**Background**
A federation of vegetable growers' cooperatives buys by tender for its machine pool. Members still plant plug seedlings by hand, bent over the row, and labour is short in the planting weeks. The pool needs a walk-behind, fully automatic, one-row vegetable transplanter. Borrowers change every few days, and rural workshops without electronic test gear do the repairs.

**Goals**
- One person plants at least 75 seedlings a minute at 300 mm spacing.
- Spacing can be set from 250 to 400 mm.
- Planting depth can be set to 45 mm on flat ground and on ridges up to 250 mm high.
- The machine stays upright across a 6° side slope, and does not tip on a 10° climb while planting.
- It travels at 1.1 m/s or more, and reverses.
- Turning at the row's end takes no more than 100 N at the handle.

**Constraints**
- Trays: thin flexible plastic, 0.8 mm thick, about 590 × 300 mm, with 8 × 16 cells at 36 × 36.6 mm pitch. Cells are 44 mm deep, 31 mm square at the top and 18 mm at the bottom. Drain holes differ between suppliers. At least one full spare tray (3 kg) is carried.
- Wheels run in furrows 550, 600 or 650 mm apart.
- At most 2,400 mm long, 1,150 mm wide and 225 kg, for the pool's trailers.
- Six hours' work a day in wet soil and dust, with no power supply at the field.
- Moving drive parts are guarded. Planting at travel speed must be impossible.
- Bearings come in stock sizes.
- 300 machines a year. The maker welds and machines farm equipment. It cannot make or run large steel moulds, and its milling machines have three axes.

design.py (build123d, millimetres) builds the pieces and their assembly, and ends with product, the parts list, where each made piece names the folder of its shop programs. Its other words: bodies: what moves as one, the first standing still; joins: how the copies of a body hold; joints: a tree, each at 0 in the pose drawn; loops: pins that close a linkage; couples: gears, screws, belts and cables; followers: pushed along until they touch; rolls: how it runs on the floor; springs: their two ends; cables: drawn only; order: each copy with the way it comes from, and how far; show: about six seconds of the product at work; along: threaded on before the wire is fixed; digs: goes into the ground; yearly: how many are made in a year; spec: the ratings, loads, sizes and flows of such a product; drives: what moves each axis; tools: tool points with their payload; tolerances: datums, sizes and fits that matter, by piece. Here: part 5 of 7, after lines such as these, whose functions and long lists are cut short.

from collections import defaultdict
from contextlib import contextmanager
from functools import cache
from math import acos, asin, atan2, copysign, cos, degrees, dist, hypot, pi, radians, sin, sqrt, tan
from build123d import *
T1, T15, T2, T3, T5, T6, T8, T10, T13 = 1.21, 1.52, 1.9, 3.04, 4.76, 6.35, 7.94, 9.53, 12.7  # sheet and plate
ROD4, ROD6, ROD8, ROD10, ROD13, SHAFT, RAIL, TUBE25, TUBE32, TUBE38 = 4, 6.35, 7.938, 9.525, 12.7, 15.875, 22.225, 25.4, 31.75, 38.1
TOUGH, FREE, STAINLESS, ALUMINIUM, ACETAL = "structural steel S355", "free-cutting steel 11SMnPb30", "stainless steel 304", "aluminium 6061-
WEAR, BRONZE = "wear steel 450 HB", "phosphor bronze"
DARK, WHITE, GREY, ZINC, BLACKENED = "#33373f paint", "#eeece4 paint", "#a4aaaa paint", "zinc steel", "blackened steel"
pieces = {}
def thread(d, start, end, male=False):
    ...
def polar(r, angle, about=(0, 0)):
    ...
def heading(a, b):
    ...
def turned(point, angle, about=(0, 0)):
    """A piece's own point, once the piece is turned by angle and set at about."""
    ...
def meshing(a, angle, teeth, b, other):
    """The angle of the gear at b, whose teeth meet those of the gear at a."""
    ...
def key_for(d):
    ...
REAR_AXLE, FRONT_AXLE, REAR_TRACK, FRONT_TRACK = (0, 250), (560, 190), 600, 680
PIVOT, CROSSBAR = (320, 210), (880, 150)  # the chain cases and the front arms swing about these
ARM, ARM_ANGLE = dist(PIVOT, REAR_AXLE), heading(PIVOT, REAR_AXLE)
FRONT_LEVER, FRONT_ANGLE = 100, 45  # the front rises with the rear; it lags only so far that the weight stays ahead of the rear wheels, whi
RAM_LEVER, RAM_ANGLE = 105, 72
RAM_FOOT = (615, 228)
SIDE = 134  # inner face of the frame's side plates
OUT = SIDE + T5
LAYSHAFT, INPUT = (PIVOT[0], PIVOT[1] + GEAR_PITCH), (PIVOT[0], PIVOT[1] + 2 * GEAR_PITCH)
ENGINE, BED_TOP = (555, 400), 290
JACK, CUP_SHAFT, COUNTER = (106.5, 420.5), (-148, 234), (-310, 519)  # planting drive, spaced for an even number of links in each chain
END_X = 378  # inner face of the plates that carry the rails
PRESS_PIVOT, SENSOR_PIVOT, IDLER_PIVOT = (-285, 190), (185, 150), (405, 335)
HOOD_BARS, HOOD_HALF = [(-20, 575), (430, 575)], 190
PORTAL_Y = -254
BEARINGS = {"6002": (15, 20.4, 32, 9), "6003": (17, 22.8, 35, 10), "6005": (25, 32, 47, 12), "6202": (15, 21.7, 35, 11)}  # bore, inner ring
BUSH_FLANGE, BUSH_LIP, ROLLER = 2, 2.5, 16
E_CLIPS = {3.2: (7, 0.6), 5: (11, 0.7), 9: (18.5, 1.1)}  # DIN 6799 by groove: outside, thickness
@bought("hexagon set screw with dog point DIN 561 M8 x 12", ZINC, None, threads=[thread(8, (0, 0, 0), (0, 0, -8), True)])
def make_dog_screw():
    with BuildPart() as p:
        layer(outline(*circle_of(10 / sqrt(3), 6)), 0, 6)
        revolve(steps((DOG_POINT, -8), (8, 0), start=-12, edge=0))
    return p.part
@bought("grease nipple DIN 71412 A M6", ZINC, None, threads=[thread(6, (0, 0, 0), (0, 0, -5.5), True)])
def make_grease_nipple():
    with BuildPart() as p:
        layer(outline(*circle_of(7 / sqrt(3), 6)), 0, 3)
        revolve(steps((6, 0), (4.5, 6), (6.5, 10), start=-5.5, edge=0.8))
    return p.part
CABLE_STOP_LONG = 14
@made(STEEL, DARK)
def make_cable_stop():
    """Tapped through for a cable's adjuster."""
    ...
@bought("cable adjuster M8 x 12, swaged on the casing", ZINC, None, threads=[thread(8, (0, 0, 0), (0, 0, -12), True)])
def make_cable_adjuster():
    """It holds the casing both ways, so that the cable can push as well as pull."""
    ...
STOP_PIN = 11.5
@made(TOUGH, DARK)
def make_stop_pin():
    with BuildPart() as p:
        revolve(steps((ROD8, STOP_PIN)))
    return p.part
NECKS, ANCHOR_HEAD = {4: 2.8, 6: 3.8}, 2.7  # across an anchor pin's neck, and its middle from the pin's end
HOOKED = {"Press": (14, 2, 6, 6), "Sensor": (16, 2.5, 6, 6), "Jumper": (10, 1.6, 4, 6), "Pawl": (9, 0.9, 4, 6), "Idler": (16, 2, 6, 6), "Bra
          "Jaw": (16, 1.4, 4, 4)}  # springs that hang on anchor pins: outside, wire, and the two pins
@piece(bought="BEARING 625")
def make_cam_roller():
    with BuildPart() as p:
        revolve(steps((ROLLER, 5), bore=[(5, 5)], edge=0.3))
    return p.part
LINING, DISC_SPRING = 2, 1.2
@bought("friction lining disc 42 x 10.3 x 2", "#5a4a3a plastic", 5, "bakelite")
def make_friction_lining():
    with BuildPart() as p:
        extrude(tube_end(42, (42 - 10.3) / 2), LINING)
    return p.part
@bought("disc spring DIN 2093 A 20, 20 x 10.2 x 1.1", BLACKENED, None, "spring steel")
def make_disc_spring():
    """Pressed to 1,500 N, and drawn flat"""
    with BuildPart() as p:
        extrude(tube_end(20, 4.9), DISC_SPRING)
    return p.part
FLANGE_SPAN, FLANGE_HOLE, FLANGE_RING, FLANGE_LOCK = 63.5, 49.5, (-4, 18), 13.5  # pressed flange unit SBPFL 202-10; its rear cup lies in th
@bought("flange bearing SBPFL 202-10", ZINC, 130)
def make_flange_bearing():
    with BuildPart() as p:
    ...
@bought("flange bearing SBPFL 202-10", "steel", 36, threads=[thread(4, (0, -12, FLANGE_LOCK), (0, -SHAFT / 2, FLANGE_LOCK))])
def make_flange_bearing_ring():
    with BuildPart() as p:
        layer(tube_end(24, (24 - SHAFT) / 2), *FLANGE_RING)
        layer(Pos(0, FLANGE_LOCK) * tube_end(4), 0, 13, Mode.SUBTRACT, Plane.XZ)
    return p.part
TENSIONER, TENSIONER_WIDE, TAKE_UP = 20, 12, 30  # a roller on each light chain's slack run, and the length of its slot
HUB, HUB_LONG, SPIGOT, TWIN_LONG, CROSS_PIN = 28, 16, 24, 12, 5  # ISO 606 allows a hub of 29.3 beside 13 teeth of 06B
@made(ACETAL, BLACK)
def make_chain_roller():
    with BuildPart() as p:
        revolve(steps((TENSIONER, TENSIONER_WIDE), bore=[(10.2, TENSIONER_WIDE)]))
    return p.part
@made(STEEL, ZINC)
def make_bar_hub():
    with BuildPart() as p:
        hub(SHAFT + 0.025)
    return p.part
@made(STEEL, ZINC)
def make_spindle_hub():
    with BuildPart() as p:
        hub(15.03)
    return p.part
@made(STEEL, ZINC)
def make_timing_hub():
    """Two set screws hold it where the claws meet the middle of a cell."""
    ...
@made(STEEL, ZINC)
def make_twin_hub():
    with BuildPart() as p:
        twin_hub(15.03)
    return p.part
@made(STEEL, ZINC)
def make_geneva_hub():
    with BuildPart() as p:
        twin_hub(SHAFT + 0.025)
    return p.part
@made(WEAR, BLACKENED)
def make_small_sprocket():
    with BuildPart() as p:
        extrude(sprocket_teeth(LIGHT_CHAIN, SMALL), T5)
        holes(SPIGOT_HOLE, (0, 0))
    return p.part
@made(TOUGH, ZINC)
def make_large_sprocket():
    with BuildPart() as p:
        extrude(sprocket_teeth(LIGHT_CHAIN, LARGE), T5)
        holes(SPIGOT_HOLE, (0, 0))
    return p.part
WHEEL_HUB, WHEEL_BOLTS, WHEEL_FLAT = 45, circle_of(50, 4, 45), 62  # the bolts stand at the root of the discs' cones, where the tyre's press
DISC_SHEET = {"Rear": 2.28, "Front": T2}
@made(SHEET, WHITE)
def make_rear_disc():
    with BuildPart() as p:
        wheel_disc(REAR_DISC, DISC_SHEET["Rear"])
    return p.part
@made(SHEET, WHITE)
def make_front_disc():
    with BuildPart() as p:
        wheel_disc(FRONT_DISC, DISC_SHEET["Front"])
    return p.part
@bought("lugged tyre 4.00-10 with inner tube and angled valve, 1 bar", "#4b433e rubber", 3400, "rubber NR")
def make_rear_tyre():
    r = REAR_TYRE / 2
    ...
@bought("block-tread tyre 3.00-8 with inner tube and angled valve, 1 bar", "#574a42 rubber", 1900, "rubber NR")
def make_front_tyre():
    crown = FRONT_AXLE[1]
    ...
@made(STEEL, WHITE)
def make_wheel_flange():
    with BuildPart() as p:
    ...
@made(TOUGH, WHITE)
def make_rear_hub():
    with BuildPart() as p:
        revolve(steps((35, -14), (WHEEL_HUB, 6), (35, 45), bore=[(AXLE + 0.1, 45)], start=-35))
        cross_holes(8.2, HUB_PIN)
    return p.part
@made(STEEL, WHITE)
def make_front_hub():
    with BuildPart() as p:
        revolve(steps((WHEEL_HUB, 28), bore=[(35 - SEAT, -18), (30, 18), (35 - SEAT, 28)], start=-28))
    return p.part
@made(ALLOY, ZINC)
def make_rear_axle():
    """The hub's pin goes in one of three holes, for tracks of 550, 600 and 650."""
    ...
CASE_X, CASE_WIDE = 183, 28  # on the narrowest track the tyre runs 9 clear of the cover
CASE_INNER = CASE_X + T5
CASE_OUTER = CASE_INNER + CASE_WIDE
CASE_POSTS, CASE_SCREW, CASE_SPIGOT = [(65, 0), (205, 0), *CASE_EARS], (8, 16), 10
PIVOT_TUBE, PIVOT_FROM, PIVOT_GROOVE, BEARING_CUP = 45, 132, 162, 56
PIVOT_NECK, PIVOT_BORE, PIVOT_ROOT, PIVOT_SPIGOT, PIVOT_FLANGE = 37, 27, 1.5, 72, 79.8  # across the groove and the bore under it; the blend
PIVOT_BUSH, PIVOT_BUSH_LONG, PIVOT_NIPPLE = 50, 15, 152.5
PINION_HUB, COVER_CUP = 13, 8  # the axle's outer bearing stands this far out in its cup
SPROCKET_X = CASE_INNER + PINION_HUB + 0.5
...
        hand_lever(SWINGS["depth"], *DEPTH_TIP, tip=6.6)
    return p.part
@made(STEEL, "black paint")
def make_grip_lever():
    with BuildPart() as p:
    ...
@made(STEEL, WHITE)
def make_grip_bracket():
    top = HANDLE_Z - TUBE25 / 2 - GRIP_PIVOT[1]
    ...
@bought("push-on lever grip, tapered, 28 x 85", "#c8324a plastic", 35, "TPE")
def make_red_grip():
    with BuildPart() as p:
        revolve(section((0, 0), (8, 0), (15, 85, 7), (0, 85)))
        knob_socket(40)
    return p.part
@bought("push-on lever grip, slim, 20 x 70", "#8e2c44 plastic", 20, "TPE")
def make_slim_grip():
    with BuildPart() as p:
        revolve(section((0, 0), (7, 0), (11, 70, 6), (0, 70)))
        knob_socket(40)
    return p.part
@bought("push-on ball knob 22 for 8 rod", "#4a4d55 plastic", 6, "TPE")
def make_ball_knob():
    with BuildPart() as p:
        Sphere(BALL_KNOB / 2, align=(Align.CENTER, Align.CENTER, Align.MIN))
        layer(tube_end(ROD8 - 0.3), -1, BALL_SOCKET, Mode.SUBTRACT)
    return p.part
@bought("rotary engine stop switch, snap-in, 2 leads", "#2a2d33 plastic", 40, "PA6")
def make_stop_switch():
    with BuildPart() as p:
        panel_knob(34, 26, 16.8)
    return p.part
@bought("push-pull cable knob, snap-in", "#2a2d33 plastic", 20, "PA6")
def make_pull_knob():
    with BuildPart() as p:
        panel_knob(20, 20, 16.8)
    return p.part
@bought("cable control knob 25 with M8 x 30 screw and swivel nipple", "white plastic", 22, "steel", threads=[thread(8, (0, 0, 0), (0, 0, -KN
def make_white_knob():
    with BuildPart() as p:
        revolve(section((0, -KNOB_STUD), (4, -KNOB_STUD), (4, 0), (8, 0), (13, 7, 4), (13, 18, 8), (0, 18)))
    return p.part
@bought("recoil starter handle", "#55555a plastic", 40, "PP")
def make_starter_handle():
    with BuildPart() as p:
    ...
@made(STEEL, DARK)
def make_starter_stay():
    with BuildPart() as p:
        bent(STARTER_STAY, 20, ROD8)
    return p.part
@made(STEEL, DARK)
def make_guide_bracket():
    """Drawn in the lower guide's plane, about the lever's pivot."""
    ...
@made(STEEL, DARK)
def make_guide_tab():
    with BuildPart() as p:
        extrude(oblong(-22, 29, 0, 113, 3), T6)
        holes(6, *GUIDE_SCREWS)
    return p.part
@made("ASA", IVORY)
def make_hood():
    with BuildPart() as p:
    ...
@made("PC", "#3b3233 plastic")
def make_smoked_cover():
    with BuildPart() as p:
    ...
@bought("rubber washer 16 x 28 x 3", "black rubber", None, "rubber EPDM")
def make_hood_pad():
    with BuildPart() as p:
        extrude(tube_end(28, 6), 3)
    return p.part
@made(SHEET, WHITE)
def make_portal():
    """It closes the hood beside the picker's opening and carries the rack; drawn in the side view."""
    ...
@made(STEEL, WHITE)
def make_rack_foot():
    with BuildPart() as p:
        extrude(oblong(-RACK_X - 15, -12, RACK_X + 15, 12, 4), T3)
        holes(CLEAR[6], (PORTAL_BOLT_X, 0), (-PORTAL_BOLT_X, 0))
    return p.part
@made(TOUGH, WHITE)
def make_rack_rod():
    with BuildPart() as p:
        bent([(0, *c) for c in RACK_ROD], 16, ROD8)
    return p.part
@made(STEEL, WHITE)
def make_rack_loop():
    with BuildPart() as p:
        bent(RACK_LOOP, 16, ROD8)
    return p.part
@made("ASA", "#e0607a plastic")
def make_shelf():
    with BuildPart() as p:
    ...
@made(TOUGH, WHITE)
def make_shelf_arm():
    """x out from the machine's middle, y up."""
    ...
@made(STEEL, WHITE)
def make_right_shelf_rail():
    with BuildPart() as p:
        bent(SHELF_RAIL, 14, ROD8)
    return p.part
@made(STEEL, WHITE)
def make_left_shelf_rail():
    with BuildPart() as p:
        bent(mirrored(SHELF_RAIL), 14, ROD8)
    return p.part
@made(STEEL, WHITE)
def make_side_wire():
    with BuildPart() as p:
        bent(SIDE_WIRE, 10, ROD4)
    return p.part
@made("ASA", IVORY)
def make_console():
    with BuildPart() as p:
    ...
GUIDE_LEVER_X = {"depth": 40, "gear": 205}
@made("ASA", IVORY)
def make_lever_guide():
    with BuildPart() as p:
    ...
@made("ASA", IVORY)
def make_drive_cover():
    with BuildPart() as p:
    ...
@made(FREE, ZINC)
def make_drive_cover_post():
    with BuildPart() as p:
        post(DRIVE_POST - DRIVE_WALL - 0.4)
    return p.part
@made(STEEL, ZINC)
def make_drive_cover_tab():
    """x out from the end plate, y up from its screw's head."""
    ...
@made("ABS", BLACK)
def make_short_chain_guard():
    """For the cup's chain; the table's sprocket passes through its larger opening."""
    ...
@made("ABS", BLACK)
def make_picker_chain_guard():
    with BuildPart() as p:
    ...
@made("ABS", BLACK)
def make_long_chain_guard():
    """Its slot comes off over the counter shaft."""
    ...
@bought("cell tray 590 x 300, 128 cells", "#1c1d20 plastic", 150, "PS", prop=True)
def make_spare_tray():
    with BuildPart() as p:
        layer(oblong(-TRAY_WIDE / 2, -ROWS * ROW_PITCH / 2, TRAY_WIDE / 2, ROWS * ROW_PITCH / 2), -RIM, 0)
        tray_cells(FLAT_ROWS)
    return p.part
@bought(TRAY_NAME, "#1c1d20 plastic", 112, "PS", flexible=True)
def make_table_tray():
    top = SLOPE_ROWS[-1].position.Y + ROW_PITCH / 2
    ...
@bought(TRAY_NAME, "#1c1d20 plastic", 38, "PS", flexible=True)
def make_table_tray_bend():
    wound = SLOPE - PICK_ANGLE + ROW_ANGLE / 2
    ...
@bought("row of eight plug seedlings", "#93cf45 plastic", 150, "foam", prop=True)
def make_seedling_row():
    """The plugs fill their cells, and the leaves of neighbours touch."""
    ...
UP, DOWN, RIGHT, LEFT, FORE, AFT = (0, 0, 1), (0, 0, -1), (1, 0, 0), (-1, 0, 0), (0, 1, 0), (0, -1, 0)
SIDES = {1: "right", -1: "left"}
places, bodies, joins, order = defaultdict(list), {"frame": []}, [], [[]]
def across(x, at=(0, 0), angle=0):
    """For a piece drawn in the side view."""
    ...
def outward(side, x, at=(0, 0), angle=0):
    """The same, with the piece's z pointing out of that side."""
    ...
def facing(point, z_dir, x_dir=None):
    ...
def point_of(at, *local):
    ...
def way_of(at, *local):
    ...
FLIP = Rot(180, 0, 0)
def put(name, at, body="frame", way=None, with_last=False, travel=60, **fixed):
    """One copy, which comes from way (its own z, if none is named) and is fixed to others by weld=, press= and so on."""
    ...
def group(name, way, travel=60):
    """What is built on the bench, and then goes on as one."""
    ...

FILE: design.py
def standard(name, what, *where, **how):
    pieces.setdefault(name, {"bought": what})
    return put(name, *where, **how)


def nut(d, at, body="frame", way=None, travel=60):
    return standard(f"Nut M{d}", f"ISO7040 M{d}", at, body, way, travel=travel)


def screw(kind, d, length, at, body="frame", grip=None, nut_from=None, way=None):
    """The head bears at the origin of at; with a grip, a lock nut lies that far under it."""
    norm = {"Bolt": "ISO4017", "Button screw": "ISO7380", "Cap screw": "ISO4762", "Set screw": "ISO4026", "Truss screw": "truss-head socket screw"}[kind]
    if kind == "Truss screw" or (kind, d) == ("Button screw", 12):
        pieces.setdefault(f"{kind} M{d}x{length}", {"bought": f"{norm.replace('ISO7380', 'button-head socket screw')} M{d}x{length}", "finish": ZINC, "material": "steel", "threads": [thread(d, (0, 0, 0), (0, 0, -length), True)]})
    if nut_from:
        nut(d, at * Pos(0, 0, -grip) * FLIP, body, nut_from)
    copy = standard(f"{kind} M{d}x{length}", f"{norm} M{d}x{length}", at, body, way, travel=length + 8)
    if grip and not nut_from:
        nut(d, at * Pos(0, 0, -grip) * FLIP, body, travel=length - grip + 3)
    return copy


def bolt(*sizes, **more):
    return screw("Bolt", *sizes, **more)


def sized(kind, bolt_size, length, *where, **how):
    name = f"{kind} M{bolt_size} {length:g}"
    pieces.setdefault(name, {"folder": name.lower().replace(" ", "_").replace(".", "_"), "material": BRONZE if kind == "Stub" else FREE, "finish": "bronze" if kind == "Stub" else ZINC})
    return put(name, *where, **how)


def pivot(d, length, bolt_length, at, body="frame", plate=None, kind="Bolt", way=None, nut_from=None):
    """A flanged bush that a bolt draws against the plate at the origin of at; a nut holds it if the plate's thickness is given."""
    sized("Bush", d, length, at, body, way, travel=length + 10)
    return screw(kind, d, bolt_length, at * Pos(0, 0, length + BUSH_FLANGE), body, plate and length + BUSH_FLANGE + plate, nut_from, way)


def cable_stop(point, way, seat, body="frame"):
    """The casing of a control cable ends in it; way points along the casing."""
    put("Cable stop", facing(point, way), body, weld=seat, travel=25)
    return body, Vector(*point), Vector(*way)


def adjuster(body, point, way, path=None):
    put("Cable adjuster", facing(point + way * CABLE_STOP_LONG, way), body, path, travel=16)


def dowel(d, length, at, body, press):
    return standard(f"Dowel {d}x{length}", f"ISO2338 {d}x{length}", at, body, press=press, travel=length + 6)


def roll_pin(d, length, at, body, press, way=None):
    name = f"Roll pin {d}x{length}"
    pieces.setdefault(name, {"bought": f"slotted spring pin ISO 8752 {d} x {length}", "finish": BLACKENED, "material": "spring steel"})
    return put(name, at, body, way, press=press, travel=max(length + 6, 2 * length - 16))


def cross_pin(d, length, at, z, body, press):
    """Through a hub and its shaft, along their y."""
    return roll_pin(d, length, at * Pos(0, -length / 2, z) * Rot(-90, 0, 0), body, press)


def anchor_pin(d, length, at, body, press):
    name = f"Anchor pin {d}x{length}"
    pieces.setdefault(name, {"bought": f"grooved pin with neck DIN 1469 C {d} x {length}", "finish": "steel", "material": "steel"})
    return put(name, at, body, press=press, travel=length + 6)


def hook_on(name, first, second, body, way):
    """A spring from the neck of one anchor pin to that of another."""
    along, (_, wire, pin, _) = (Vector(*second) - Vector(*first)).normalized(), HOOKED[name]
    put(name + " spring", facing(Vector(*first) - along * (NECKS[pin] + wire) / 2, along, along.cross(Vector(*RIGHT))), body, way)


def e_clip(groove, at, body, shaft):
    return standard(f"E-clip {groove:g}", f"DIN6799 {groove:g}", at, body, way_of(at, -1, 0, 0), travel=E_CLIPS[groove][0], snap=shaft)


def cam_roller(at, body, stud):
    roller = put("Cam roller", at, body)
    e_clip(3.2, at * Pos(0, 0, 5.1), body, stud)
    return roller


def key(d, length, at, z, body):
    wide, high, _, _ = key_for(d)
    pieces.setdefault(f"Key {wide}x{length}", {"bought": f"parallel key DIN 6885 A {wide} x {high} x {length}", "finish": "steel", "material": "steel"})
    return put(f"Key {wide}x{length}", at * Pos(d / 2, 0, z), body, way_of(at, 1, 0, 0), travel=12)


def bearing(size, at, housing, shaft, way=None, seat=None, journal=None):
    """Both rings of a sealed ball bearing, the outer on the body housing and the inner on the body shaft."""
    for ring in ("outer", "inner"):
        pieces.setdefault(f"Bearing {size} {ring}", {"bought": f"BEARING {size}"})
    outer = put(f"Bearing {size} outer", at, housing, way, press=seat or [])
    return outer, put(f"Bearing {size} inner", at, shaft, with_last=True, press=journal or [])


def press(*pairs):
    joins.extend([a, b, "press"] for a, b in pairs)


def flange_unit(at, shaft_body, way=None, nut_from=None, heads_behind=False):
    put("Flange bearing", at, way=way)
    put("Flange bearing ring", at, shaft_body, with_last=True)
    for s in (1, -1):
        bolt(6, 16, at * Pos(s * FLANGE_SPAN / 2, 0) * (Pos(0, 0, -T5) * FLIP if heads_behind else Pos(0, 0, 4)), grip=4 + T5, nut_from=nut_from)


def lock_flange_unit(at, shaft_body):
    screw("Set screw", 4, 5, at * Pos(0, -SHAFT / 2 - 5, FLANGE_LOCK) * Rot(90, 0, 0), shaft_body)


def sprocket(name, hub_name, at, body, shaft, label):
    """A sprocket welded on its hub, which points along the z of at, and pinned on its shaft."""
    with group(label, way_of(at) if at.position.X * way_of(at)[0] > 0 else way_of(at, 0, 0, -1)):
        boss = put(hub_name, at, body)
        wheel = put(name, at * Pos(0, 0, T5) * FLIP, body, weld=boss)
    cross_pin(CROSS_PIN, HUB, at, T5 + HUB_LONG / 2, body, shaft)
    return wheel


def chain_guard_on(side, name, copy, x, way=None):
    start, end, _ = GUARDED[name]
    put(copy, outward(side, x[0], start, heading(start, end)), way=way)
    for at in guard_posts(name):
        screw("Truss screw", 6, 12, outward(side, x[1], at))


def tensioner(side, name, face, plane, bolt_length):
    """Between the plate's outer face and the plane of the sprockets; its bolt clamps it in the plate's slot."""
    gap = round(plane + (T5 - TENSIONER_WIDE) / 2 - 0.2 - face, 1)
    at = outward(side, face, TENSIONERS[name][0])
    for start, end in ((0, gap),) if gap < LONG_SPACER else ((0, LONG_SPACER), (LONG_SPACER, gap)):
        sized("Spacer", 6, round(end - start, 1), at * Pos(0, 0, start), travel=25)
    put("Chain roller", at * Pos(0, 0, gap + 0.2), travel=25)
    pivot(6, TENSIONER_WIDE + 0.4, bolt_length, at * Pos(0, 0, gap), plate=gap + T5, kind="Button screw" if bolt_length <= 50 else "Bolt")


# ---------------------------------------------------------------- frame: MIG welded in a jig, then powder coated
plates = {1: put("Right side plate", across(SIDE), way=RIGHT)}
tubes = [put("Cross tube", across(0, at), way=LEFT, weld=plates[1]) for at in CROSS_TUBES]
tubes.append(put("Engine bed", across(0), way=LEFT, weld=plates[1]))
plates[-1] = put("Left side plate", across(-OUT), way=LEFT, weld=tubes)
put("Gearbox lug", across(BOX_FLANGE, PIVOT), way=UP, weld=tubes[0])
put("Gearbox lug", across(BOX_FLANGE + T10, PIVOT) * Rot(0, 180, 0), way=AFT, weld=tubes[1])
ram_lugs = [put("Ram lug", across(x, RAM_FOOT), way=FORE, weld=tubes[2]) for x in (CLEVIS_X, -CLEVIS_X - T10)]
put("Sun boss", across(0, CUP_SHAFT, 90), way=RIGHT, weld=plates[1])
hood_bars = [put("Hood bar", across(0, at), way=RIGHT, travel=400, weld=list(plates.values())) for at in HOOD_BARS]
put("Long fork lug", facing((SIDE, JACK[0] - FORK_AWAY, JACK[1] + FORK_Z - T6), UP, LEFT), way=LEFT, weld=plates[1])
for s, name, post_name in ((1, "cup", "Short guard post"), (-1, "picker", "Short guard post"), (1, "table", "Long guard post")):
    for at in guard_posts(name):
        put(post_name, outward(s, OUT, at), weld=plates[s])
for at in PUMP_PLATE_BOLTS:
    put("Weld nut", across(-SIDE, at), travel=20, weld=plates[-1])
LOCK_AT = facing((PENDULUM_X, LEVEL_VALVE[0] + LEVEL_NOSE + LOCK_GAP, LEVEL_VALVE[1] - LOCK_BELOW), FORE, RIGHT)
put("Lock lug", LOCK_AT, way=LEFT, travel=30, weld=plates[1])
SPACING_AT = Pos(*SPACING_PIVOT, LAYSHAFT[1])
put("Short fork lug", SPACING_AT * Pos(-SHORT_LUG, 0, T6 - FORK_Z) * FLIP, way=RIGHT, weld=plates[1])
stops = {
    "spacing crank": cable_stop((SIDE - ROD13 / 2, SPACING_PIVOT[1] - 36, LAYSHAFT[1] + T5 / 2 + 2.6), AFT, plates[1]),
    "planting fork": cable_stop((SIDE, *PLANT_STOP), RIGHT, plates[1]),
    "shift rod": cable_stop((SIDE, *turned(SHIFT_ROD, 0, PIVOT)), RIGHT, plates[1]),
    "idler arm": cable_stop((-OUT - ROD13 / 2, IDLER_PIVOT[0] - 45, IDLER_PIVOT[1] + IDLER_TAIL), AFT, plates[-1]),
    "brake arm": cable_stop((-OUT - ROD13 / 2, *polar(38, 225, turned(BRAKE_TAIL, 0, BRAKE_PIVOT))), (0, *polar(1, 225)), plates[-1]),
    "depth arm": cable_stop((ROD13 / 2 - SIDE, DEPTH_PIVOT[0] - DEPTH_ARM, DEPTH_PIVOT[1] + 45), UP, plates[-1]),
    "stop pawl": cable_stop((SIDE - ROD13 / 2, STOP_PIVOT[0] - 45, STOP_PIVOT[1] - STOP_EYES[1]), AFT, plates[1]),
    "stop pawl out": cable_stop((SIDE - ROD13 / 2, STOP_PIVOT[0] + 35, STOP_PIVOT[1] - STOP_EYES[0]), FORE, plates[1]),
    "pinch lever": cable_stop((-OUT - ROD13 / 2, PINCH_PIVOT[0] + 55, PINCH_PIVOT[1] - PINCH_TAIL), FORE, plates[-1]),
}
stays, guards, ends, sleeves = {}, {}, {}, {}
for s, side in SIDES.items():
    doubler = put("Pivot doubler", across(s * OUT - T10 * (s < 0), PIVOT), way=(s, 0, 0), weld=plates[s])
    sleeves[s] = put("Frame sleeve", outward(s, 0, PIVOT, 90), weld=[plates[s], doubler])
    for at in (PRESS_PIVOT, SENSOR_PIVOT)[:1 + (s < 0)]:
        put("Stop pin", outward(s, OUT - STOP_PIN, polar(ARM_STOP, 90, at)), weld=plates[s])
    put("Short fork lug", facing((s * SIDE, PIVOT[0] - FORK_AWAY, PIVOT[1] + FORK_Z - T6), UP, (-s, 0, 0)), way=(-s, 0, 0), weld=plates[s])
    stops[side + " fork"] = cable_stop((s * 88, CROSS_TUBES[0][0] + (TUBE38 + ROD13) / 2, PIVOT[1]), (-s, 0, 0), tubes[0])
    put("Portal lug", facing((0, PORTAL_Y + T2 + T6 * (s > 0), 0), (0, -s, 0), (s, 0, 0)), way=UP, weld=plates[s])
    put("Stay sleeve", Pos(s * RACK_X, RACK_FRONT, HOOD_BARS[1][1] + SHAFT / 2), weld=hood_bars[1])
    stays[s] = put("Handle stay", Pos(s * STAY_X, 0, 0), way=(s, 0, 0), weld=plates[s])
    for at in STAY_BOLTS:
        put("Stay sleeve", outward(s, OUT, at), weld=stays[s])
    guards[s] = put(f"{side.title()} guard", Pos(), way=(s, 0, 0), weld=stays[s])
put("Case stop", across(-CASE_STOP_X - T10, PIVOT), way=LEFT, weld=sleeves[-1])
outrigger = put("Outrigger", across(0, OUTRIGGER), way=UP, weld=[*plates.values(), *stays.values()])
for s, side in SIDES.items():
    ends[s] = put(f"{side.title()} end plate", across(s * END_X - T5 * (s < 0)), way=(s, 0, 0), weld=[outrigger, guards[s]])
corner_bracket = put("Corner bracket", across(0), way=DOWN, weld=guards[1])
stops["spacing knob"] = cable_stop((SPACING_SCREW[0], BOX_FRONT, SPACING_SCREW[1]), FORE, corner_bracket)
BOX_FACE_AT = facing((SPACING_SCREW[0], BOX_REAR - T2, SPACING_SCREW[1]), AFT, RIGHT)
with group("control box", AFT):
    control_box = put("Control box", across(0), way=AFT, weld=corner_bracket)
    put("Weld nut", BOX_FACE_AT * Pos(0, 0, -T2) * FLIP, travel=20, weld=control_box)
put("Stand foot", facing((0, BOX_FRONT - 4, 0), AFT, RIGHT), way=RIGHT, weld=corner_bracket)
put("Starter stay", Pos(), way=LEFT, weld=guards[1])
put("Geneva shield", across(TROUGH_X), way=DOWN, weld=put("Geneva trough", across(0), way=DOWN, weld=ends[1]))
corner_boss = put("Corner boss", across(0, CORNER_BOSS), weld=ends[1])
put("Guard plate", Pos(0, 0, GUARD_Z + TUBE25 / 2), weld=[guards[1], ends[1]])
put("Guard lug", across(GUARD_X - TUBE25 / 2 - T5, (GUARD_LUG, GUARD_Z)), way=UP, weld=guards[1])
GUIDE, brackets, cable_eyes = facing((0, *GUIDE_AT), (0, *polar(1, GUIDE_TILT + 90)), RIGHT), {}, {}


def lever_bracket(name, bracket, at, way, seat, travel=60, eyes=(CABLE_EYE,), gap=LINING):
    """The lever will stand at at, this gap from the bracket."""
    brackets[name] = at, put(bracket, at * Pos(0, 0, -T5 - gap), way=way, weld=seat, travel=travel)
    put("Stop pin", at * Pos(*LEVER_STOP, -T5 - gap), weld=brackets[name][1], travel=15)
    for label, cable_eye in zip((name, name + " second"), eyes):
        cable_eyes[label] = point_of(at, *cable_eye, T5 + 2.6)
        stops[label] = cable_stop(point_of(at, CABLE_STOP, cable_eye[1], ROD13 / 2 - gap), way_of(at, 1, 0, 0), brackets[name][1])


with group("stay tie", AFT):
    stay_tie = put("Stay tie", across(0, GUIDE_TUBE, STAY_ANGLE), weld=list(stays.values()))
    for name, x in GUIDE_LEVER_X.items():
        lever_bracket(name, "Guide bracket", across(x - T5 / 2, GUIDE_LEVER, GUIDE_TILT), RIGHT, stay_tie, 200, [LONG_EYE if name == "gear" else CABLE_EYE])
        put("Guide tab", GUIDE * Pos(x - T5 / 2 - LINING, 0, GUIDE_TOP - CONSOLE_WALL - T6), weld=brackets[name][1])
    LATCH_AT, LATCH_EYE = brackets["gear"][0], turned(LATCH_TAIL, 0, LATCH_PIVOT)
    stops["gear latch"] = cable_stop(point_of(LATCH_AT, 42, LATCH_EYE[1], ROD13 / 2 - LINING), way_of(LATCH_AT, 1, 0, 0), brackets["gear"][1])

anchor_pin(6, 20, across(OUT, SENSOR_ANCHOR) * FLIP, "frame", plates[1])
put("Guard plug", across(GUARD_X - 6, CORNER_BOSS), travel=16, press=corner_boss)
for s in SIDES:
    put("Guard plug", facing((s * GUARD_X, *GUARD[-1][1:]), AFT), travel=16, press=guards[s])
    put("Stay plug", facing((s * STAY_X, *STAY[0]), FORE), travel=16, press=stays[s])
    put("Edge trim", across(s * SIDE - T5 * (s < 0)), way="opened", clamp=plates[s])
    anchor_pin(6, 16, outward(s, OUT, PRESS_ANCHOR) * FLIP, "frame", plates[s])
    for x, way in ((PIVOT_FROM, -s), (CASE_X - 0.3 - PIVOT_ROOT - PIVOT_BUSH_LONG, s)):
        put("Pivot bush", outward(s, x, PIVOT), way=(way, 0, 0), travel=20, press=sleeves[s])

# ---------------------------------------------------------------- gearbox
BOX = across(0, PIVOT)
shaft_at = [across(0, at, 90) for at in (PIVOT, LAYSHAFT, INPUT)]
SHAFT_BODIES = ("output shaft", "layshaft", "input shaft")


def box_half_with_bearings(s, at):
    half = put(f"{SIDES[s].title()} gearbox half", at, way=(s, 0, 0))
    put("Rod seal", outward(s, ROD_SEAL, turned(SHIFT_ROD, 0, PIVOT)), travel=20, press=half)
    rings = []
    for k, body in enumerate(SHAFT_BODIES):
        seat = outward(s, BOX_SEAT, turned(BOX_SHAFTS[k], 0, PIVOT))
        rings.append(bearing("6003", seat, "frame", body, (-s, 0, 0), half)[1])
    return half, rings


detents = {}
with group("gearbox", UP, 400):
    right_half, right_rings = box_half_with_bearings(1, BOX)
    reverse_at = turned(REVERSE_AT, 0, PIVOT)
    put("Reverse idler", across(REVERSE_X, reverse_at, meshing(INPUT, 90, LOW[0], reverse_at, IDLER_TEETH)), "reverse idler", LEFT)
    e_clip(9, across(BOX_FACE + 0.1, reverse_at, 180), "frame", put("Reverse pin", across(0, reverse_at), way=LEFT, press=right_half))
    with group("gear shafts", LEFT, 200):
        layshaft = put("Layshaft", shaft_at[1], "layshaft")
        for name, x, long, off in (("Large gear", LOW_X, 22, GEAR_HUB / 2), ("Reverse gear", REVERSE_X, 10, 0), ("High gear", HIGH_X, 10, 0)):
            key(20, long, shaft_at[1], x + off, "layshaft")
            put(name, shaft_at[1] * Pos(0, 0, x), "layshaft", (copysign(1, x), 0, 0), press=layshaft)
        with group("output shaft", DOWN):
            output_shaft = put("Output shaft", shaft_at[0], "output shaft")
            key(20, 22, shaft_at[0], FINAL_X + GEAR_HUB / 2, "output shaft")
            put("Large gear", shaft_at[0] * Pos(0, 0, FINAL_X), "output shaft", press=output_shaft)
    input_shaft = put("Input shaft", shaft_at[2], "input shaft", LEFT)
    shift_at = across(0, turned(SHIFT_ROD, 0, PIVOT), heading(SHIFT_ROD, BOX_SHAFTS[2]))
    with group("cluster and shift rod", LEFT, 200):
        put("Cluster gear", shaft_at[2], "cluster")
        with group("shift rod", way_of(shift_at, -1, 0, 0)):
            put("Shift collar", shift_at, "shift rod")
            cross_pin(4, 24, shift_at, HIGH_X + SHIFT, "shift rod", put("Shift rod", shift_at, "shift rod"))
    for at in BOX_DOWELS:
        dowel(6, 20, BOX * Pos(*at, 10) * FLIP, "frame", right_half)
    with group("left gearbox half", LEFT):
        left_half, left_rings = box_half_with_bearings(-1, BOX * Rot(0, 180, 0))
    press(*zip(right_rings + left_rings, [output_shaft, layshaft, input_shaft] * 2))
    for at in BOX_BOLTS:
        if abs(at[0]) != 90:
            screw("Cap screw", 8, 30, BOX * Pos(*at, -BOX_FLANGE) * FLIP, grip=2 * BOX_FLANGE)
    for s, half, shafts in ((1, right_half, (PIVOT, LAYSHAFT)), (-1, left_half, (PIVOT, INPUT))):  # the seals go in last, so that a sleeve can back each inner ring while its shaft is pressed in
        for at in (PIVOT, LAYSHAFT, INPUT):
            put("Shaft seal" if at in shafts else "Bore cap", outward(s, BOX_FACE - 7, at), travel=70, press=half)
    for at in OIL_PLUGS:
        put("Oil plug", outward(-1, BOX_FACE, turned(at, 0, PIVOT)), travel=25)
    for s in SIDES:
        put("Double oil union", outward(s, BOX_FACE, turned(OIL_PORT, 0, PIVOT)), travel=25)
        dog_hub = outward(s, DOG_X, PIVOT, 90)
        boss = put("Dog hub", dog_hub, "output shaft")
        cross_pin(6, 36, dog_hub, -7, "output shaft", output_shaft)
        put("Dog shroud", dog_hub, "output shaft", press=boss)
        detents[s] = facing((s * DETENT_X, *turned(SHIFT_ROD, 0, PIVOT)), (0, *polar(1, DETENT_ANGLE)))
        put("Detent plunger", detents[s], travel=25)
        put("Detent ball", detents[s], SIDES[s] + " detent", with_last=True)
    put("Breather", across(BOX_FACE, turned(BREATHER, 0, PIVOT)), travel=25)
    key(17, 20, shaft_at[1], VARIATOR_X, "layshaft")
    spacing_at = across(VARIATOR_X, LAYSHAFT, 90) * FLIP
    put("Spacing pulley", spacing_at, "layshaft", RIGHT)
    put("Sliding sheave", spacing_at, "sliding sheave", with_last=True)
    screw("Set screw", 6, 8, spacing_at * Pos(0, -16.5, 18) * Rot(90, 0, 0), "layshaft")
    key(17, 20, shaft_at[2], PULLEY_KEY, "input shaft")
    put("Input pulley", shaft_at[2] * Pos(0, 0, BELT_X), "input shaft", LEFT)
    screw("Set screw", 6, 8, shaft_at[2] * Pos(0, -16.5, BELT_X + 17) * Rot(90, 0, 0), "input shaft")
for at in BOX_BOLTS:
    if abs(at[0]) == 90:
        screw("Cap screw", 8, 30, BOX * Pos(*at, -BOX_FLANGE) * FLIP)
IDLER_AT, BRAKE_AT, ROLLER_AT = across(-ARM_FACE - T5, IDLER_PIVOT), across(-ARM_FACE - T5, BRAKE_PIVOT), across(BELT_X - IDLER_WIDE / 2, IDLER)
for name, at, about, ends_of_spring, long in (("Idler", IDLER_AT, IDLER_PIVOT, IDLER_SPRING, 20), ("Brake", BRAKE_AT, BRAKE_PIVOT, BRAKE_SPRING, 16)):
    body = name.lower() + " arm"
    with group(body, LEFT):
        anchor_pin(6, long, outward(-1, ARM_FACE, ends_of_spring[0][1:]), body, put(name + " arm", at, body))
    pivot(8, 5.3, 25, outward(-1, OUT, about), plate=T5)
    anchor_pin(6, 20, outward(-1, SIDE, ends_of_spring[1][1:]), "frame", plates[-1])
    hook_on(name, *ends_of_spring, "frame", LEFT)


# ---------------------------------------------------------------- jack shaft and planting clutch
def dog_sleeve(at, name, shaft_body, travel=60):
    """Spring, key and sleeve; at stands on the root of the driving dogs, and its z points away from them."""
    put("Clutch spring", at * Pos(0, 0, DOG_LONG), shaft_body, way_of(at, 0, 0, -1), travel=travel)
    key(SHAFT, 20, at, 19, shaft_body)
    put("Dog sleeve", at, name + " dog", way_of(at, 0, 0, -1), travel=travel)


def clutch_fork(root, way, shaft, name):
    """The sleeve leaves the dogs at root along way; the fork leans toward them."""
    at = facing((root + way * FORK_AT[name], shaft[0] - FORK_AWAY, shaft[1]), UP, FORE) * Rot(0, 0, way * FORK_LEAN[name])
    from_above = [(0, -70, 0), (-copysign(50, root), 0, 0), (0, 0, 500)] if shaft == PIVOT else [(0, -70, 0)]
    over_the_tube = [(0, 0, 27.5), *from_above]
    put("Clutch fork", at, name + " fork", over_the_tube)
    sized("Bush", 6, 5.3, at * Pos(0, 0, FORK_Z), "frame", over_the_tube)
    bolt(6, 16, at * Pos(0, 0, FORK_Z + 5.3 + BUSH_FLANGE), way=[(0, 0, 37), *from_above])
    return at


forks = {}
JACK_AT, PLANT_DOG_AT = across(0, JACK, 90), across(PLANT_DOG_X, JACK, 90) * FLIP
with group("jack shaft", UP, 200):
    jack = put("Jack shaft", JACK_AT, "jack shaft")
    put("Bar hub", across(SPRING_SEAT, JACK, 90) * FLIP, "jack shaft", travel=220)
    cross_pin(CROSS_PIN, HUB, JACK_AT, SPRING_SEAT - T5 - HUB_LONG / 2, "jack shaft", jack)
    dog_sleeve(PLANT_DOG_AT, "planting", "jack shaft", 200)
    put("Retaining ring", across(JACK_RING_X + (RING_GROOVE_WIDE - RING_THICK) / 2, JACK), "jack shaft", travel=140, snap=jack)
    put("Thrust washer", across(JACK_RING_X + RING_GROOVE_WIDE, JACK), "jack shaft", travel=140)
    with group("sprung pulley", RIGHT, 140):
        boss = put("Pulley hub", PLANT_DOG_AT, "sprung pulley")
        for x, way in ((PLANT_DOG_X, LEFT), (PULLEY_END - PULLEY_BUSH, RIGHT)):
            put("Pulley bush", across(x, JACK), "sprung pulley", way, press=boss)
        put("Dog shroud", PLANT_DOG_AT, "sprung pulley", press=boss)
        key(PULLEY_HUB, 25, PLANT_DOG_AT, PLANT_DOG_X - VARIATOR_X, "sprung pulley")
        sprung_at = across(VARIATOR_X, JACK, 90)  # the two loose sheaves lie on opposite sides, so that the belt stays in line
        put("Sprung pulley", sprung_at, "sprung pulley", RIGHT)
        put("Sprung sheave", sprung_at, "sprung sheave", with_last=True)
        screw("Set screw", 6, 8, sprung_at * Pos(0, -PULLEY_HUB / 2 - 8, 22) * Rot(90, 0, 0), "sprung pulley")
    sized("Spacer", 16, 5.3, across(PULLEY_END + 0.2, JACK), "jack shaft", travel=80)
put("Spacing belt", across(VARIATOR_X), way="wound")
put("Spacing crank", SPACING_AT, "spacing crank", RIGHT)
pivot(6, 5.3, 16, SPACING_AT * Pos(0, 0, -FORK_Z) * FLIP, kind="Button screw")
jack_sprockets = {}
for s, side in SIDES.items():
    flange_unit(outward(s, OUT, JACK), "jack shaft", nut_from=[(-2, 0, 0), (0, 0, 250)] if s > 0 else None)
    lock_flange_unit(outward(s, OUT, JACK), "jack shaft")
    jack_sprockets[s] = sprocket("Small sprocket", "Bar hub", outward(s, SPROCKET_PLANE, JACK, 90), "jack shaft", jack, side + " jack sprocket")
forks["planting"] = clutch_fork(PLANT_DOG_X, -1, JACK, "planting")

# ---------------------------------------------------------------- cup and its two cases, at the top of the stroke
FIRST_AT, SECOND_AT = across(FIRST_X, CUP_SHAFT, 90), across(SECOND_X, ELBOW, 90)
jaw_pins = {name: turned((way * JAW_PIN[0], JAW_PIN[1]), 0, CUP) for name, way in (("rear", -1), ("front", 1))}

with group("cup drive", [(-75, 0, 0), (0, 0, -450)]):
    carrier = put("Cup carrier", across(CARRIER_X, CUP), "carrier")
    carrier_shaft = put("Carrier shaft", across(0, CUP, 90), "carrier", weld=carrier)
    put("Funnel", Pos(0, *CUP), "carrier", LEFT, weld=carrier)
    for name, way in (("rear", -1), ("front", 1)):
        body, upright = name + " jaw", Pos(0, CUP[0], CUP[1] + JAW_TOP) * Rot(0, 0, 90 * way)
        with group(body, (0, way, 0)):
            jaw = put("Jaw", upright, body)
            saddle = put("Jaw saddle", upright * Pos(0, 0, JAW_PIN[1] - JAW_TOP - T3 / 2), body, (0, way, 0), weld=jaw)
            hinge = put("Jaw hinge", across(0, jaw_pins[name]), body, (0, way, 0), weld=saddle)
            arm = put(f"{name.title()} jaw arm", across(REAR_ARM_X if way < 0 else FRONT_ARM_X, CUP), body, weld=hinge)
            if way < 0:
                link_pin = put("Geneva pin", across(REAR_ARM_X, turned(JAW_LINK, 0, CUP)), body, press=arm)  # the same pin as the Geneva crank's works the front jaw
                stud = put("Jaw stud", across(0, turned(JAW_ROLLER, 0, CUP)), body, weld=arm)
                jaw_roller = cam_roller(across(JAW_ROLLER_X, turned(JAW_ROLLER, 0, CUP)), body, stud)
            anchor_pin(4, 10, across(JAW_ANCHORS[way], JAW_HOOKS[way > 0][1:]), body, arm)
        sized("Stub", 6, 78.2, across(CARRIER_X, jaw_pins[name]) * FLIP, "carrier", travel=90)
        screw("Button screw", 6, 12, across(CARRIER_X + T5, jaw_pins[name]), "carrier")
    hook_on("Jaw", *JAW_HOOKS, "rear jaw", RIGHT)
    with group("second case", RIGHT):
        second = put("Second case", SECOND_AT, "second case")
        put("Jaw cam", SECOND_AT * Pos(SECOND_ARM, 0, -T6), "second case", LEFT)
        with group("carrier housing", LEFT):
            housing = put("Carrier housing", across(0, CUP, 90), "second case")
            rings = [bearing("6202", across(x, CUP), "second case", "carrier", way, housing)[1] for x, way in ((CARRIER_FROM, LEFT), (SECOND_X + CASE_FLOOR - BEARINGS["6202"][3], RIGHT))]
        for at in CAM_SCREWS:
            screw("Button screw", 4, 20, SECOND_AT * Pos(*at, -T6 - CARRIER_FLANGE) * FLIP, "second case")
        put("Idler pin", SECOND_AT * Pos(*SECOND_IDLER), "second case", press=second)
    press(*[(ring, carrier_shaft) for ring in rings])
    key(15, 8, across(SECOND_X + GEAR_Z, CUP, 90), 4.5, "carrier")
    put("Carrier gear", across(SECOND_X + GEAR_Z, CUP, 90), "carrier", press=carrier_shaft)
    put("Big idler", across(SECOND_X + GEAR_Z - 0.7, second_idler, second_idler_angle), "second idler")
    with group("second sun", RIGHT):
        second_sun = put("Second sun", across(SECOND_X + GEAR_Z, ELBOW, meshing(second_idler, second_idler_angle, BIG_GEAR, ELBOW, SMALL_GEAR)), "first case")
        for x, way in ((SECOND_X + GEAR_Z + 0.5, LEFT), (FIRST_X + CASE_FLOOR - 0.5 - NEEDLES[2], RIGHT)):
            put("Needle bearing", across(x, ELBOW), "first case", way, press=second_sun)
    with group("second cover", RIGHT):
        put("Second seal", SECOND_AT * Pos(0, 0, CASE_DEEP), "second case", press=put("Second cover", SECOND_AT * Pos(0, 0, CASE_DEEP), "second case"))
    for at in SECOND_SCREWS:
        screw("Button screw", 4, 12, SECOND_AT * Pos(*at, CASE_DEEP + T3), "second case")
    with group("first case", RIGHT):
        first = put("First case", FIRST_AT, "first case", press=second_sun)
        cup_shaft = put("Cup shaft", across(0, CUP_SHAFT, 90), "first case", press=first)
        cross_pin(CROSS_PIN, 40, FIRST_AT, CASE_FLOOR / 2, "first case", first)
        put("Idler pin", FIRST_AT * Pos(*FIRST_IDLER), "first case", press=first)
    screw("Set screw", 6, 8, FIRST_AT * Pos(FIRST_ARM + SECOND_BARREL / 2 + 8, 0, CASE_FLOOR / 2) * Rot(0, 90, 0), "first case")
    put("Elbow shaft", SECOND_AT, "second case", press=second)
    cross_pin(CROSS_PIN, 40, SECOND_AT, CASE_FLOOR / 2, "second case", second)
    put("Small idler", across(FIRST_X + GEAR_Z - 0.7, first_idler, first_idler_angle), "first idler")
    with group("first sun", RIGHT, 100):
        sun = put("First sun", across(FIRST_X + GEAR_Z, CUP_SHAFT, SUN_ANGLE))
        for x, way in ((FIRST_X + GEAR_Z, LEFT), (SUN_TO - 9, RIGHT)):
            bearing("6002", across(x, CUP_SHAFT), "frame", "first case", way, sun, cup_shaft)
    with group("first cover", RIGHT, 100):
        put("First seal", FIRST_AT * Pos(0, 0, CASE_DEEP), "first case", press=put("First cover", FIRST_AT * Pos(0, 0, CASE_DEEP), "first case"))
    for at in FIRST_SCREWS:
        screw("Button screw", 4, 12, FIRST_AT * Pos(*at, CASE_DEEP + T3), "first case")
put("Dog screw", facing((SUN_SCREWS_X, *polar(SUN_BOSS / 2, 90, CUP_SHAFT)), UP), travel=16)
screw("Set screw", 6, 8, facing((SUN_SCREWS_X, *polar(SUN_BARREL / 2 + 8, 0, CUP_SHAFT)), FORE))
cup_sprocket = sprocket("Large sprocket", "Spindle hub", across(SPROCKET_PLANE, CUP_SHAFT, 90), "first case", cup_shaft, "cup sprocket")
table_sprocket = sprocket("Small sprocket", "Spindle hub", across(COUNTER_PLANE + T5, CUP_SHAFT, 90) * FLIP, "first case", cup_shaft, "table sprocket")
put("Cup chain", across(SPROCKET_PLANE), way="threaded")
tensioner(1, "cup", OUT, SPROCKET_PLANE, 50)
chain_guard_on(1, "cup", "Short chain guard", SHORT_GUARD_X)  # later it comes off with the body lifted

# ---------------------------------------------------------------- picker, letting go over the cup
WRIST, CLAWS = wrist(-ROCK)
CRANK_AT, ROCKER_AT, WRIST_AT = across(0, CRANK, -ROCK), across(ROCKER_X, ROCKER_PIVOT, 90 - ROCK), across(0, WRIST, CLAWS)
with group("picker spindle", RIGHT):
    housing = put("Spindle housing", across(-OUT, CRANK))
    rings = [bearing("6002", across(x, CRANK), "frame", "picker crank", way, housing)[1] for x, way in ((-OUT, LEFT), (CRANK_X - T5 - 9.5, RIGHT))]
    with group("picker crank", RIGHT, 100):
        crank_shaft = put("Crank shaft", CRANK_AT, "picker crank", press=rings)
        crank = put("Picker crank", CRANK_AT * Pos(0, 0, CRANK_X - T5), "picker crank", weld=crank_shaft)
        stud = put("Crank pin", CRANK_AT * Pos(THROW, 0), "picker crank", weld=crank)
        put("Crank roller", CRANK_AT * Pos(THROW, 0, ROCKER_X), "picker crank")
        put("Circlip", CRANK_AT * Pos(THROW, 0, ROCKER_X + T6 + 0.25), "picker crank", snap=stud)
for at in SPINDLE_BOLTS:
    screw("Button screw", 6, 12, outward(-1, OUT, at))
with group("picker sprocket", LEFT):
    boss = put("Twin hub", CRANK_AT * Pos(0, 0, -SPROCKET_PLANE - T5), "picker crank")
    picker_sprocket = put("Large sprocket", CRANK_AT * Pos(0, 0, -SPROCKET_PLANE - T5), "picker crank", LEFT, weld=boss)
    put("Pinch cam", across(TWIN_LONG - SPROCKET_PLANE, CRANK), "picker crank", weld=boss)
cross_pin(CROSS_PIN, HUB, CRANK_AT, TWIN_LONG / 2 - SPROCKET_PLANE, "picker crank", crank_shaft)
PINCH_AT = across(-OUT - 0.3 - T5, PINCH_PIVOT, heading(PINCH_PIVOT, PINCH_ROLLER))
with group("pinch lever", UP):
    lever = put("Pinch lever", PINCH_AT, "pinch lever")
    stud = put("Pinch stud", PINCH_AT * Pos(PINCH_ARM, 0, T5) * FLIP, "pinch lever", weld=lever)
    pinch_roller = cam_roller(PINCH_AT * Pos(PINCH_ARM, 0, -2) * FLIP, "pinch lever", stud)
pivot(8, 5.3, 25, outward(-1, OUT, PINCH_PIVOT), plate=T5)
put("Picker chain", across(-SPROCKET_PLANE - T5), way="threaded")
for at in SLOT_BOLTS:
    sized("Spacer", 6, 38.1, across(-SIDE, at))
put("Slot plate", across(38.1 - SIDE))
for at in SLOT_BOLTS:
    screw("Button screw", 6, 50, outward(-1, OUT, at))
with group("picker arm", [(12, 0, 0), (0, 0, 65), (45, 0, 0), (0, 0, 300)]):
    rocker = put("Rocker", ROCKER_AT, "rocker")
    put("Rocker hub", ROCKER_AT * Pos(0, 0, T6) * FLIP, "rocker", weld=rocker)
    boss = put("Wrist boss", across(FOLLOWER_X + 0.2, WRIST), "rocker", weld=rocker)
    for x, way in ((0, LEFT), (WRIST_LONG - WRIST_BUSH[2], RIGHT)):
        put("Pulley bush", across(FOLLOWER_X + 0.2 + x, WRIST), "rocker", way, travel=20, press=boss)
    with group("wrist", LEFT):
        wrist_shaft = put("Wrist shaft", WRIST_AT, "wrist")
        arm_at = WRIST_AT * Pos(0, 0, FOLLOWER_X - T5) * Rot(0, 0, FOLLOWER_ANGLE)
        arm = put("Follower arm", arm_at, "wrist", LEFT, weld=wrist_shaft)
        stud = put("Follower stud", arm_at * Pos(FOLLOWER, 0, T5) * FLIP, "wrist", weld=arm)
        wrist_roller = cam_roller(across(SLOT_X - 0.6, follower_place(-ROCK)) * FLIP, "wrist", stud)
    with group("claws", RIGHT):
        holder = put("Claw holder", WRIST_AT, "wrist")
        along_claws = WRIST_AT * Rot(0, 90, 0)
        put("Ejector spring", along_claws * Pos(0, 0, 8), "wrist")
        with group("ejector", way_of(along_claws), 130):
            rod = put("Ejector rod", along_claws, "ejector")
            put("Ejector fork", WRIST_AT, "ejector", way_of(WRIST_AT, 0, -1, 0), weld=rod)
        e_clip(5, along_claws * Pos(0, 0, BLOCK[0] - 0.7), "ejector", rod)
        put("Cable adjuster", WRIST_AT * Pos(BLOCK[0], 0, WIRE_OFF) * Rot(0, -90, 0), "wrist", travel=16)
        claws = {}
        for s, side in SIDES.items():
            claws[s] = WRIST_AT * Pos(CLAW_PIN[0], CLAW_BELOW, s * CLAW_PIN[1]) * Rot(0, 90 + s * CLAW_ANGLE, 0)
            with group(side + " claw", way_of(claws[s], 0, 0, -1), 40):
                put("Claw", claws[s], side + " claw", weld=put("Claw eye", claws[s] * Rot(-90, 0, 0), side + " claw"))
            pivot(4, 6.8, 20, WRIST_AT * Pos(CLAW_PIN[0], SHAFT / 2, s * CLAW_PIN[1]) * Rot(-90, 0, 0), "wrist", kind="Button screw")
    cross_pin(3, 16, WRIST_AT, 10 - BLOCK_HALF, "wrist", holder)
    sized("Stub", 8, 68.2, across(-SIDE, ROCKER_PIVOT), travel=80)
bolt(8, 16, outward(-1, OUT, ROCKER_PIVOT))
tensioner(-1, "picker", OUT, SPROCKET_PLANE, 50)
chain_guard_on(-1, "picker", "Picker chain guard", SHORT_GUARD_X)


# ---------------------------------------------------------------- chain cases and side clutches
def wheel(kind, at, hub_copy, body):
    """Two discs are bolted back to back on the hub's flange, and grip the tyre's beads."""
    t = DISC_SHEET[kind]
    put("Wheel flange", at * Pos(0, 0, -t - T5), body, way_of(at, 0, 0, -1), weld=hub_copy)
    inner = put(kind + " disc", at * FLIP, body, way_of(at))
    tyre = put(kind + " tyre", at, body, clamp=inner)
    put(kind + " disc", at, body, clamp=tyre)
    for b in WHEEL_BOLTS:
        bolt(8, 20, at * Pos(*b, t), body, 2 * t + T5)


for s, side in SIDES.items():
    case, shaft_body, wheel_body = side + " case", side + " half shaft", side + " rear wheel"
    flat = lambda x, t: across(s * x - t * (s < 0), PIVOT, ARM_ANGLE)
    at_pivot, at_axle, out, inward = outward(s, 0, PIVOT, 90), outward(s, 0, REAR_AXLE, 90), (s, 0, 0), (-s, 0, 0)
    with group(case, out, 200):
        plate = put("Case plate", flat(CASE_X, T5), case, out)
        tube = put("Pivot tube", at_pivot, case, out, travel=70, weld=plate)
        cup = put("Bearing cup", at_axle * Pos(0, 0, AXLE_HUB[0]) * FLIP, case, inward, weld=plate)
        put("Case band", flat(CASE_INNER, CASE_WIDE), case, out, weld=[plate, tube])
        for at in CASE_POSTS:
            put("Case post", outward(s, CASE_INNER, turned(at, ARM_ANGLE, PIVOT)), case, weld=plate)
        outer_bearing = bearing("6003", at_pivot * Pos(0, 0, CASE_INNER - 10), case, shaft_body, out, tube)
        axle_rings = [bearing("6005", at_axle * Pos(0, 0, AXLE_HUB[0] - 12), case, wheel_body, out, cup)[1]]
        with group(shaft_body, out, 150):
            shaft = put("Half shaft", at_pivot, shaft_body, press=outer_bearing[1])
            hub_at = at_pivot * Pos(0, 0, SPROCKET_X + T5) * FLIP
            with group(side + " drive sprocket", out):
                boss = put("Pinion hub", hub_at, shaft_body)
                put("Drive sprocket", at_pivot * Pos(0, 0, SPROCKET_X), shaft_body, weld=boss)
            cross_pin(CROSS_PIN, HUB, hub_at, T5 + PINION_HUB / 2, shaft_body, shaft)
        bearing("6003", at_pivot * Pos(0, 0, HALF_SHAFT_SEAT), case, shaft_body, inward, tube, shaft)  # pressed on both rings, with the shaft's outer end on the anvil
        with group(side + " axle", out):
            boss = put("Axle hub", at_axle, wheel_body)
            put("Axle sprocket", at_axle * Pos(0, 0, SPROCKET_X), wheel_body, weld=boss)
            axle = put("Rear axle", at_axle, wheel_body, travel=200)
            cross_pin(8, 45, at_axle, AXLE_PIN, wheel_body, axle)
        put("Wheel chain", flat(SPROCKET_X, T6), case, "threaded")
        with group(side + " case cover", out, 200):
            cover = put("Case cover", flat(CASE_OUTER, T3), case, out)
            cup = put("Cover cup", at_axle * Pos(0, 0, CASE_OUTER), case, weld=cover)
            axle_rings.append(bearing("6005", at_axle * Pos(0, 0, AXLE_HUB[1]), case, wheel_body, inward, cup)[1])
        press(*[(ring, axle) for ring in axle_rings])
        for at in CASE_POSTS:
            bolt(*CASE_SCREW, outward(s, CASE_OUTER + T3, turned(at, ARM_ANGLE, PIVOT)), case)
        dog_sleeve(at_pivot * Pos(0, 0, DOG_X), side, shaft_body)
    for angle in (90, -90):
        put("Dog screw", at_pivot * Rot(0, 0, angle) * Pos(FRAME_SLEEVE / 2, 0, PIVOT_GROOVE) * Rot(0, 90, 0), travel=16)  # its point stands free in the pivot tube's groove
    put("Grease nipple", at_pivot * Pos(FRAME_SLEEVE / 2, 0, PIVOT_NIPPLE) * Rot(0, 90, 0), travel=12)
    forks[side] = clutch_fork(s * DOG_X, s, PIVOT, side)

# ---------------------------------------------------------------- front axle and lift
RAM_AT, ROLL_AT = across(0, RAM_FOOT, heading(RAM_FOOT, RAM_PIN)), across(0.3 + RAM_EYE / 2 - CASE_X, FRONT_PIN, heading(FRONT_PIN, CASE_PIN))


def long_link(s, body):
    """Its front end turns on a bush on the lever's inner face; its rear end carries the sleeve that goes between the case's plate and cover."""
    side = SIDES[s]
    put("Lift link", across(s * LINK_X - T10 * (s < 0), CASE_PIN, heading(CASE_PIN, FRONT_PIN)), side + " link", UP)
    pivot(12, LINK_BUSH, 25, outward(s, CASE_OUTER, FRONT_PIN) * FLIP, body, kind="Button screw")
    put("Link sleeve", outward(s, 0, CASE_PIN), side + " case", (-s, 0, 0), travel=20)


with group("front axle", FORE, 700):
    bar = put("Crossbar", across(0, CROSSBAR), "crossbar")
    for s in SIDES:
        ram_lever = put("Ram lever", across(s * CLEVIS_X - T10 * (s < 0), CROSSBAR, RAM_ANGLE), "crossbar", (s, 0, 0), travel=500, weld=bar)
        with group(SIDES[s] + " hanger", (s, 0, 0), 350):
            put("Crossbar bush", outward(s, OUT, CROSSBAR), press=put("Crossbar hanger", across(s * OUT - T10 * (s < 0), CROSSBAR)))
        put("Crossbar collar", outward(s, OUT + T10 + 0.4, CROSSBAR), "crossbar", travel=350, weld=bar)
    put("Crossbar lever", across(-CASE_X - T13, CROSSBAR, FRONT_ANGLE), "crossbar", LEFT, travel=350, weld=bar)
    put("Crossbar lever", across(CASE_OUTER, CROSSBAR, FRONT_ANGLE), "crossbar", travel=350, weld=bar)
    arm = put("Front arm", across(ARM_X, CROSSBAR, ARM_ANGLE), "crossbar", weld=bar)
    stubs = {1: put("Stub axle", outward(1, FRONT_TRACK / 2, FRONT_AXLE), "crossbar", LEFT, weld=arm)}
    long_link(1, "crossbar")
    with group("left arm", LEFT, 300):
        sleeve = put("Crossbar sleeve", outward(-1, 0, CROSSBAR), "left arm")
        put("Sleeve lever", across(-CASE_OUTER - T13, CROSSBAR, FRONT_ANGLE), "left arm", weld=sleeve)
        arm = put("Front arm", across(-ARM_X, CROSSBAR, ARM_ANGLE), "left arm", LEFT, weld=sleeve)
        stubs[-1] = put("Stub axle", outward(-1, FRONT_TRACK / 2, FRONT_AXLE), "left arm", RIGHT, weld=arm)
        long_link(-1, "left arm")
    cross_pin(8, 45, across(0, CROSSBAR), -(BAR_TO + 4.5), "crossbar", bar)
put("Roll cylinder", ROLL_AT, "roll cylinder", UP, travel=120)  # from above, so that its rod's eye passes behind the idler's spring
put("Roll rod", ROLL_AT, "roll rod", with_last=True)
pivot(12, 20.6, 35, across(-CASE_X, FRONT_PIN), "crossbar")
sized("Bush", 12, 20.6, across(-CASE_X, CASE_PIN), "left case", [(21, 0, 0), (0, 0, 45), (-100, 0, 0)])
for s, side in SIDES.items():
    for end, way in zip(ARM_ENDS, (-1, 1)):
        put("Arm plug", facing((s * ARM_X, *polar(end, ARM_ANGLE, CROSSBAR)), (0, *polar(way, ARM_ANGLE)), RIGHT), "crossbar" if s > 0 else "left arm", travel=14, press=f"Front arm-{1 + (s < 0)}")
    for at in HANGER_BOLTS:
        bolt(8, 16, outward(s, SIDE, turned(at, 0, CROSSBAR)) * FLIP)
    bolt(12, 55 if s > 0 else 75, outward(s, CASE_OUTER + T3, CASE_PIN), side + " case", T3 + CASE_WIDE + T5 + (20.6 + BUSH_FLANGE) * (s < 0), UP)
put("Lift cylinder", RAM_AT, "lift cylinder", [way_of(RAM_AT, 70, 0, 0), (0, 0, 300)])
put("Lift rod", RAM_AT, "lift rod", with_last=True)
for at, body, seat in ((RAM_FOOT, "frame", ram_lugs[1]), (RAM_PIN, "crossbar", ram_lever)):
    pin_at = across(0, at, 180)
    cross_pin(4, 24, pin_at, CLEVIS_X + T10 + 2.5, body, put("Ram pin", pin_at, body, LEFT, press=seat))

# ---------------------------------------------------------------- engine, main clutch and valve
ENGINE_AT = across(0, ENGINE)
with group("engine", UP, 300):
    put("Engine", ENGINE_AT)
    put("Engine shaft", ENGINE_AT, "engine shaft", with_last=True)
    key(17, 20, ENGINE_AT, PULLEY_KEY, "engine shaft")
    put("Engine pulley", ENGINE_AT * Pos(0, 0, BELT_X), "engine shaft", LEFT)
    screw("Set screw", 6, 8, ENGINE_AT * Pos(0, -16.5, BELT_X + 17) * Rot(90, 0, 0), "engine shaft")
for x, y in ENGINE_BOLTS:
    bolt(8, 16, Pos(x, y, BED_TOP - T3) * FLIP)
put("Main belt", across(BELT_X), way="wound")  # over the free end of the engine's shaft, and flat through the 9 between the input pulley and the side plate
BLOCK_AT = across(BELT_X, BRAKE_PIVOT, BRAKE_SWING) * Pos(INPUT[0] - BRAKE_PIVOT[0], INPUT[1] - BRAKE_PIVOT[1]) * Rot(0, 0, BRAKE_SEAT)
BLOCK_BOLT = polar(BRAKE_ARM, BRAKE_ANGLE, BRAKE_PIVOT)
for x in (0, 7):
    sized("Spacer", 8, 7, across(x - ARM_FACE, BLOCK_BOLT), "brake arm", travel=30)
put("Brake block", BLOCK_AT, "brake arm", [(25, 0, 0), (0, -30, 40), (0, 0, 300)])
bolt(8, 50, outward(-1, ARM_FACE + T5, BLOCK_BOLT), "brake arm", ARM_FACE + T5 + BELT_X + 9)
sized("Spacer", 10, round(ARM_FACE + BELT_X - IDLER_WIDE / 2, 2), across(-ARM_FACE, IDLER), "idler arm", RIGHT)
put("Idler roller", ROLLER_AT, "idler roller", RIGHT, travel=24)
put("Idler core", ROLLER_AT, "idler arm", with_last=True)
bolt(10, 50, ROLLER_AT * Pos(0, 0, IDLER_WIDE), "idler arm", ARM_FACE + T5 + BELT_X + IDLER_WIDE / 2)
PUMP_AT = outward(-1, PUMP_X, ENGINE)
key(17, 8, ENGINE_AT, -PUMP_X - 8, "engine shaft")
with group("pump plate", LEFT, 45):
    put("Pump plate", across(-PUMP_X))
    put("Pump", PUMP_AT)
    put("Pump shaft", PUMP_AT, "engine shaft", with_last=True)
    for at in PUMP_BOLTS:
        screw("Button screw", 6, 20, PUMP_AT * Pos(*at, 8), grip=8 + T5)
    for at in KEEPERS:
        sized("Spacer", 6, 38.1, across(-OUT, at))
        screw("Button screw", 6, 50, outward(-1, PUMP_X, at), grip=T5 + 38.1)
for at in PUMP_PLATE_BOLTS:
    bolt(8, 16, outward(-1, PUMP_X, at))
STRAINER_AT = PUMP_AT * Pos(PUMP_PORTS[0], -PUMP_TOP, 34) * Rot(90, 0, 0)
put("Suction strainer", STRAINER_AT, travel=20)
VALVE_AT = {"sensor": across(-SIDE, VALVE), "lift": across(VALVE_THICK - SIDE, VALVE)}
for name, at in VALVE_AT.items():
    put("Lift valve", at)
    put("Valve spool", at * Pos(0, *SPOOL), name + " spool", with_last=True)
for at in VALVE_BOLTS:
    screw("Cap screw", 6, 70, VALVE_AT["lift"] * Pos(*at, VALVE_THICK), grip=2 * VALVE_THICK + T5)
DEPTH_AT = across(0.3 - SIDE, DEPTH_PIVOT)
with group("depth arm", RIGHT, 30):
    stops["sensor arm"] = cable_stop(point_of(DEPTH_AT, DEPTH_REACH, -CABLE_STOP_LONG / 2, T5 + ROD13 / 2), UP, put("Depth arm", DEPTH_AT, "depth arm"), "depth arm")
    adjuster(*stops["sensor arm"])
pivot(6, 5.3, 20, across(-SIDE, DEPTH_PIVOT), plate=T5, kind="Button screw")
LEVEL_AT, PENDULUM_AT = outward(1, SIDE, LEVEL_VALVE) * FLIP, facing((PENDULUM_X, LEVEL_VALVE[0] + LEVEL_NOSE, LEVEL_VALVE[1]), AFT, RIGHT)
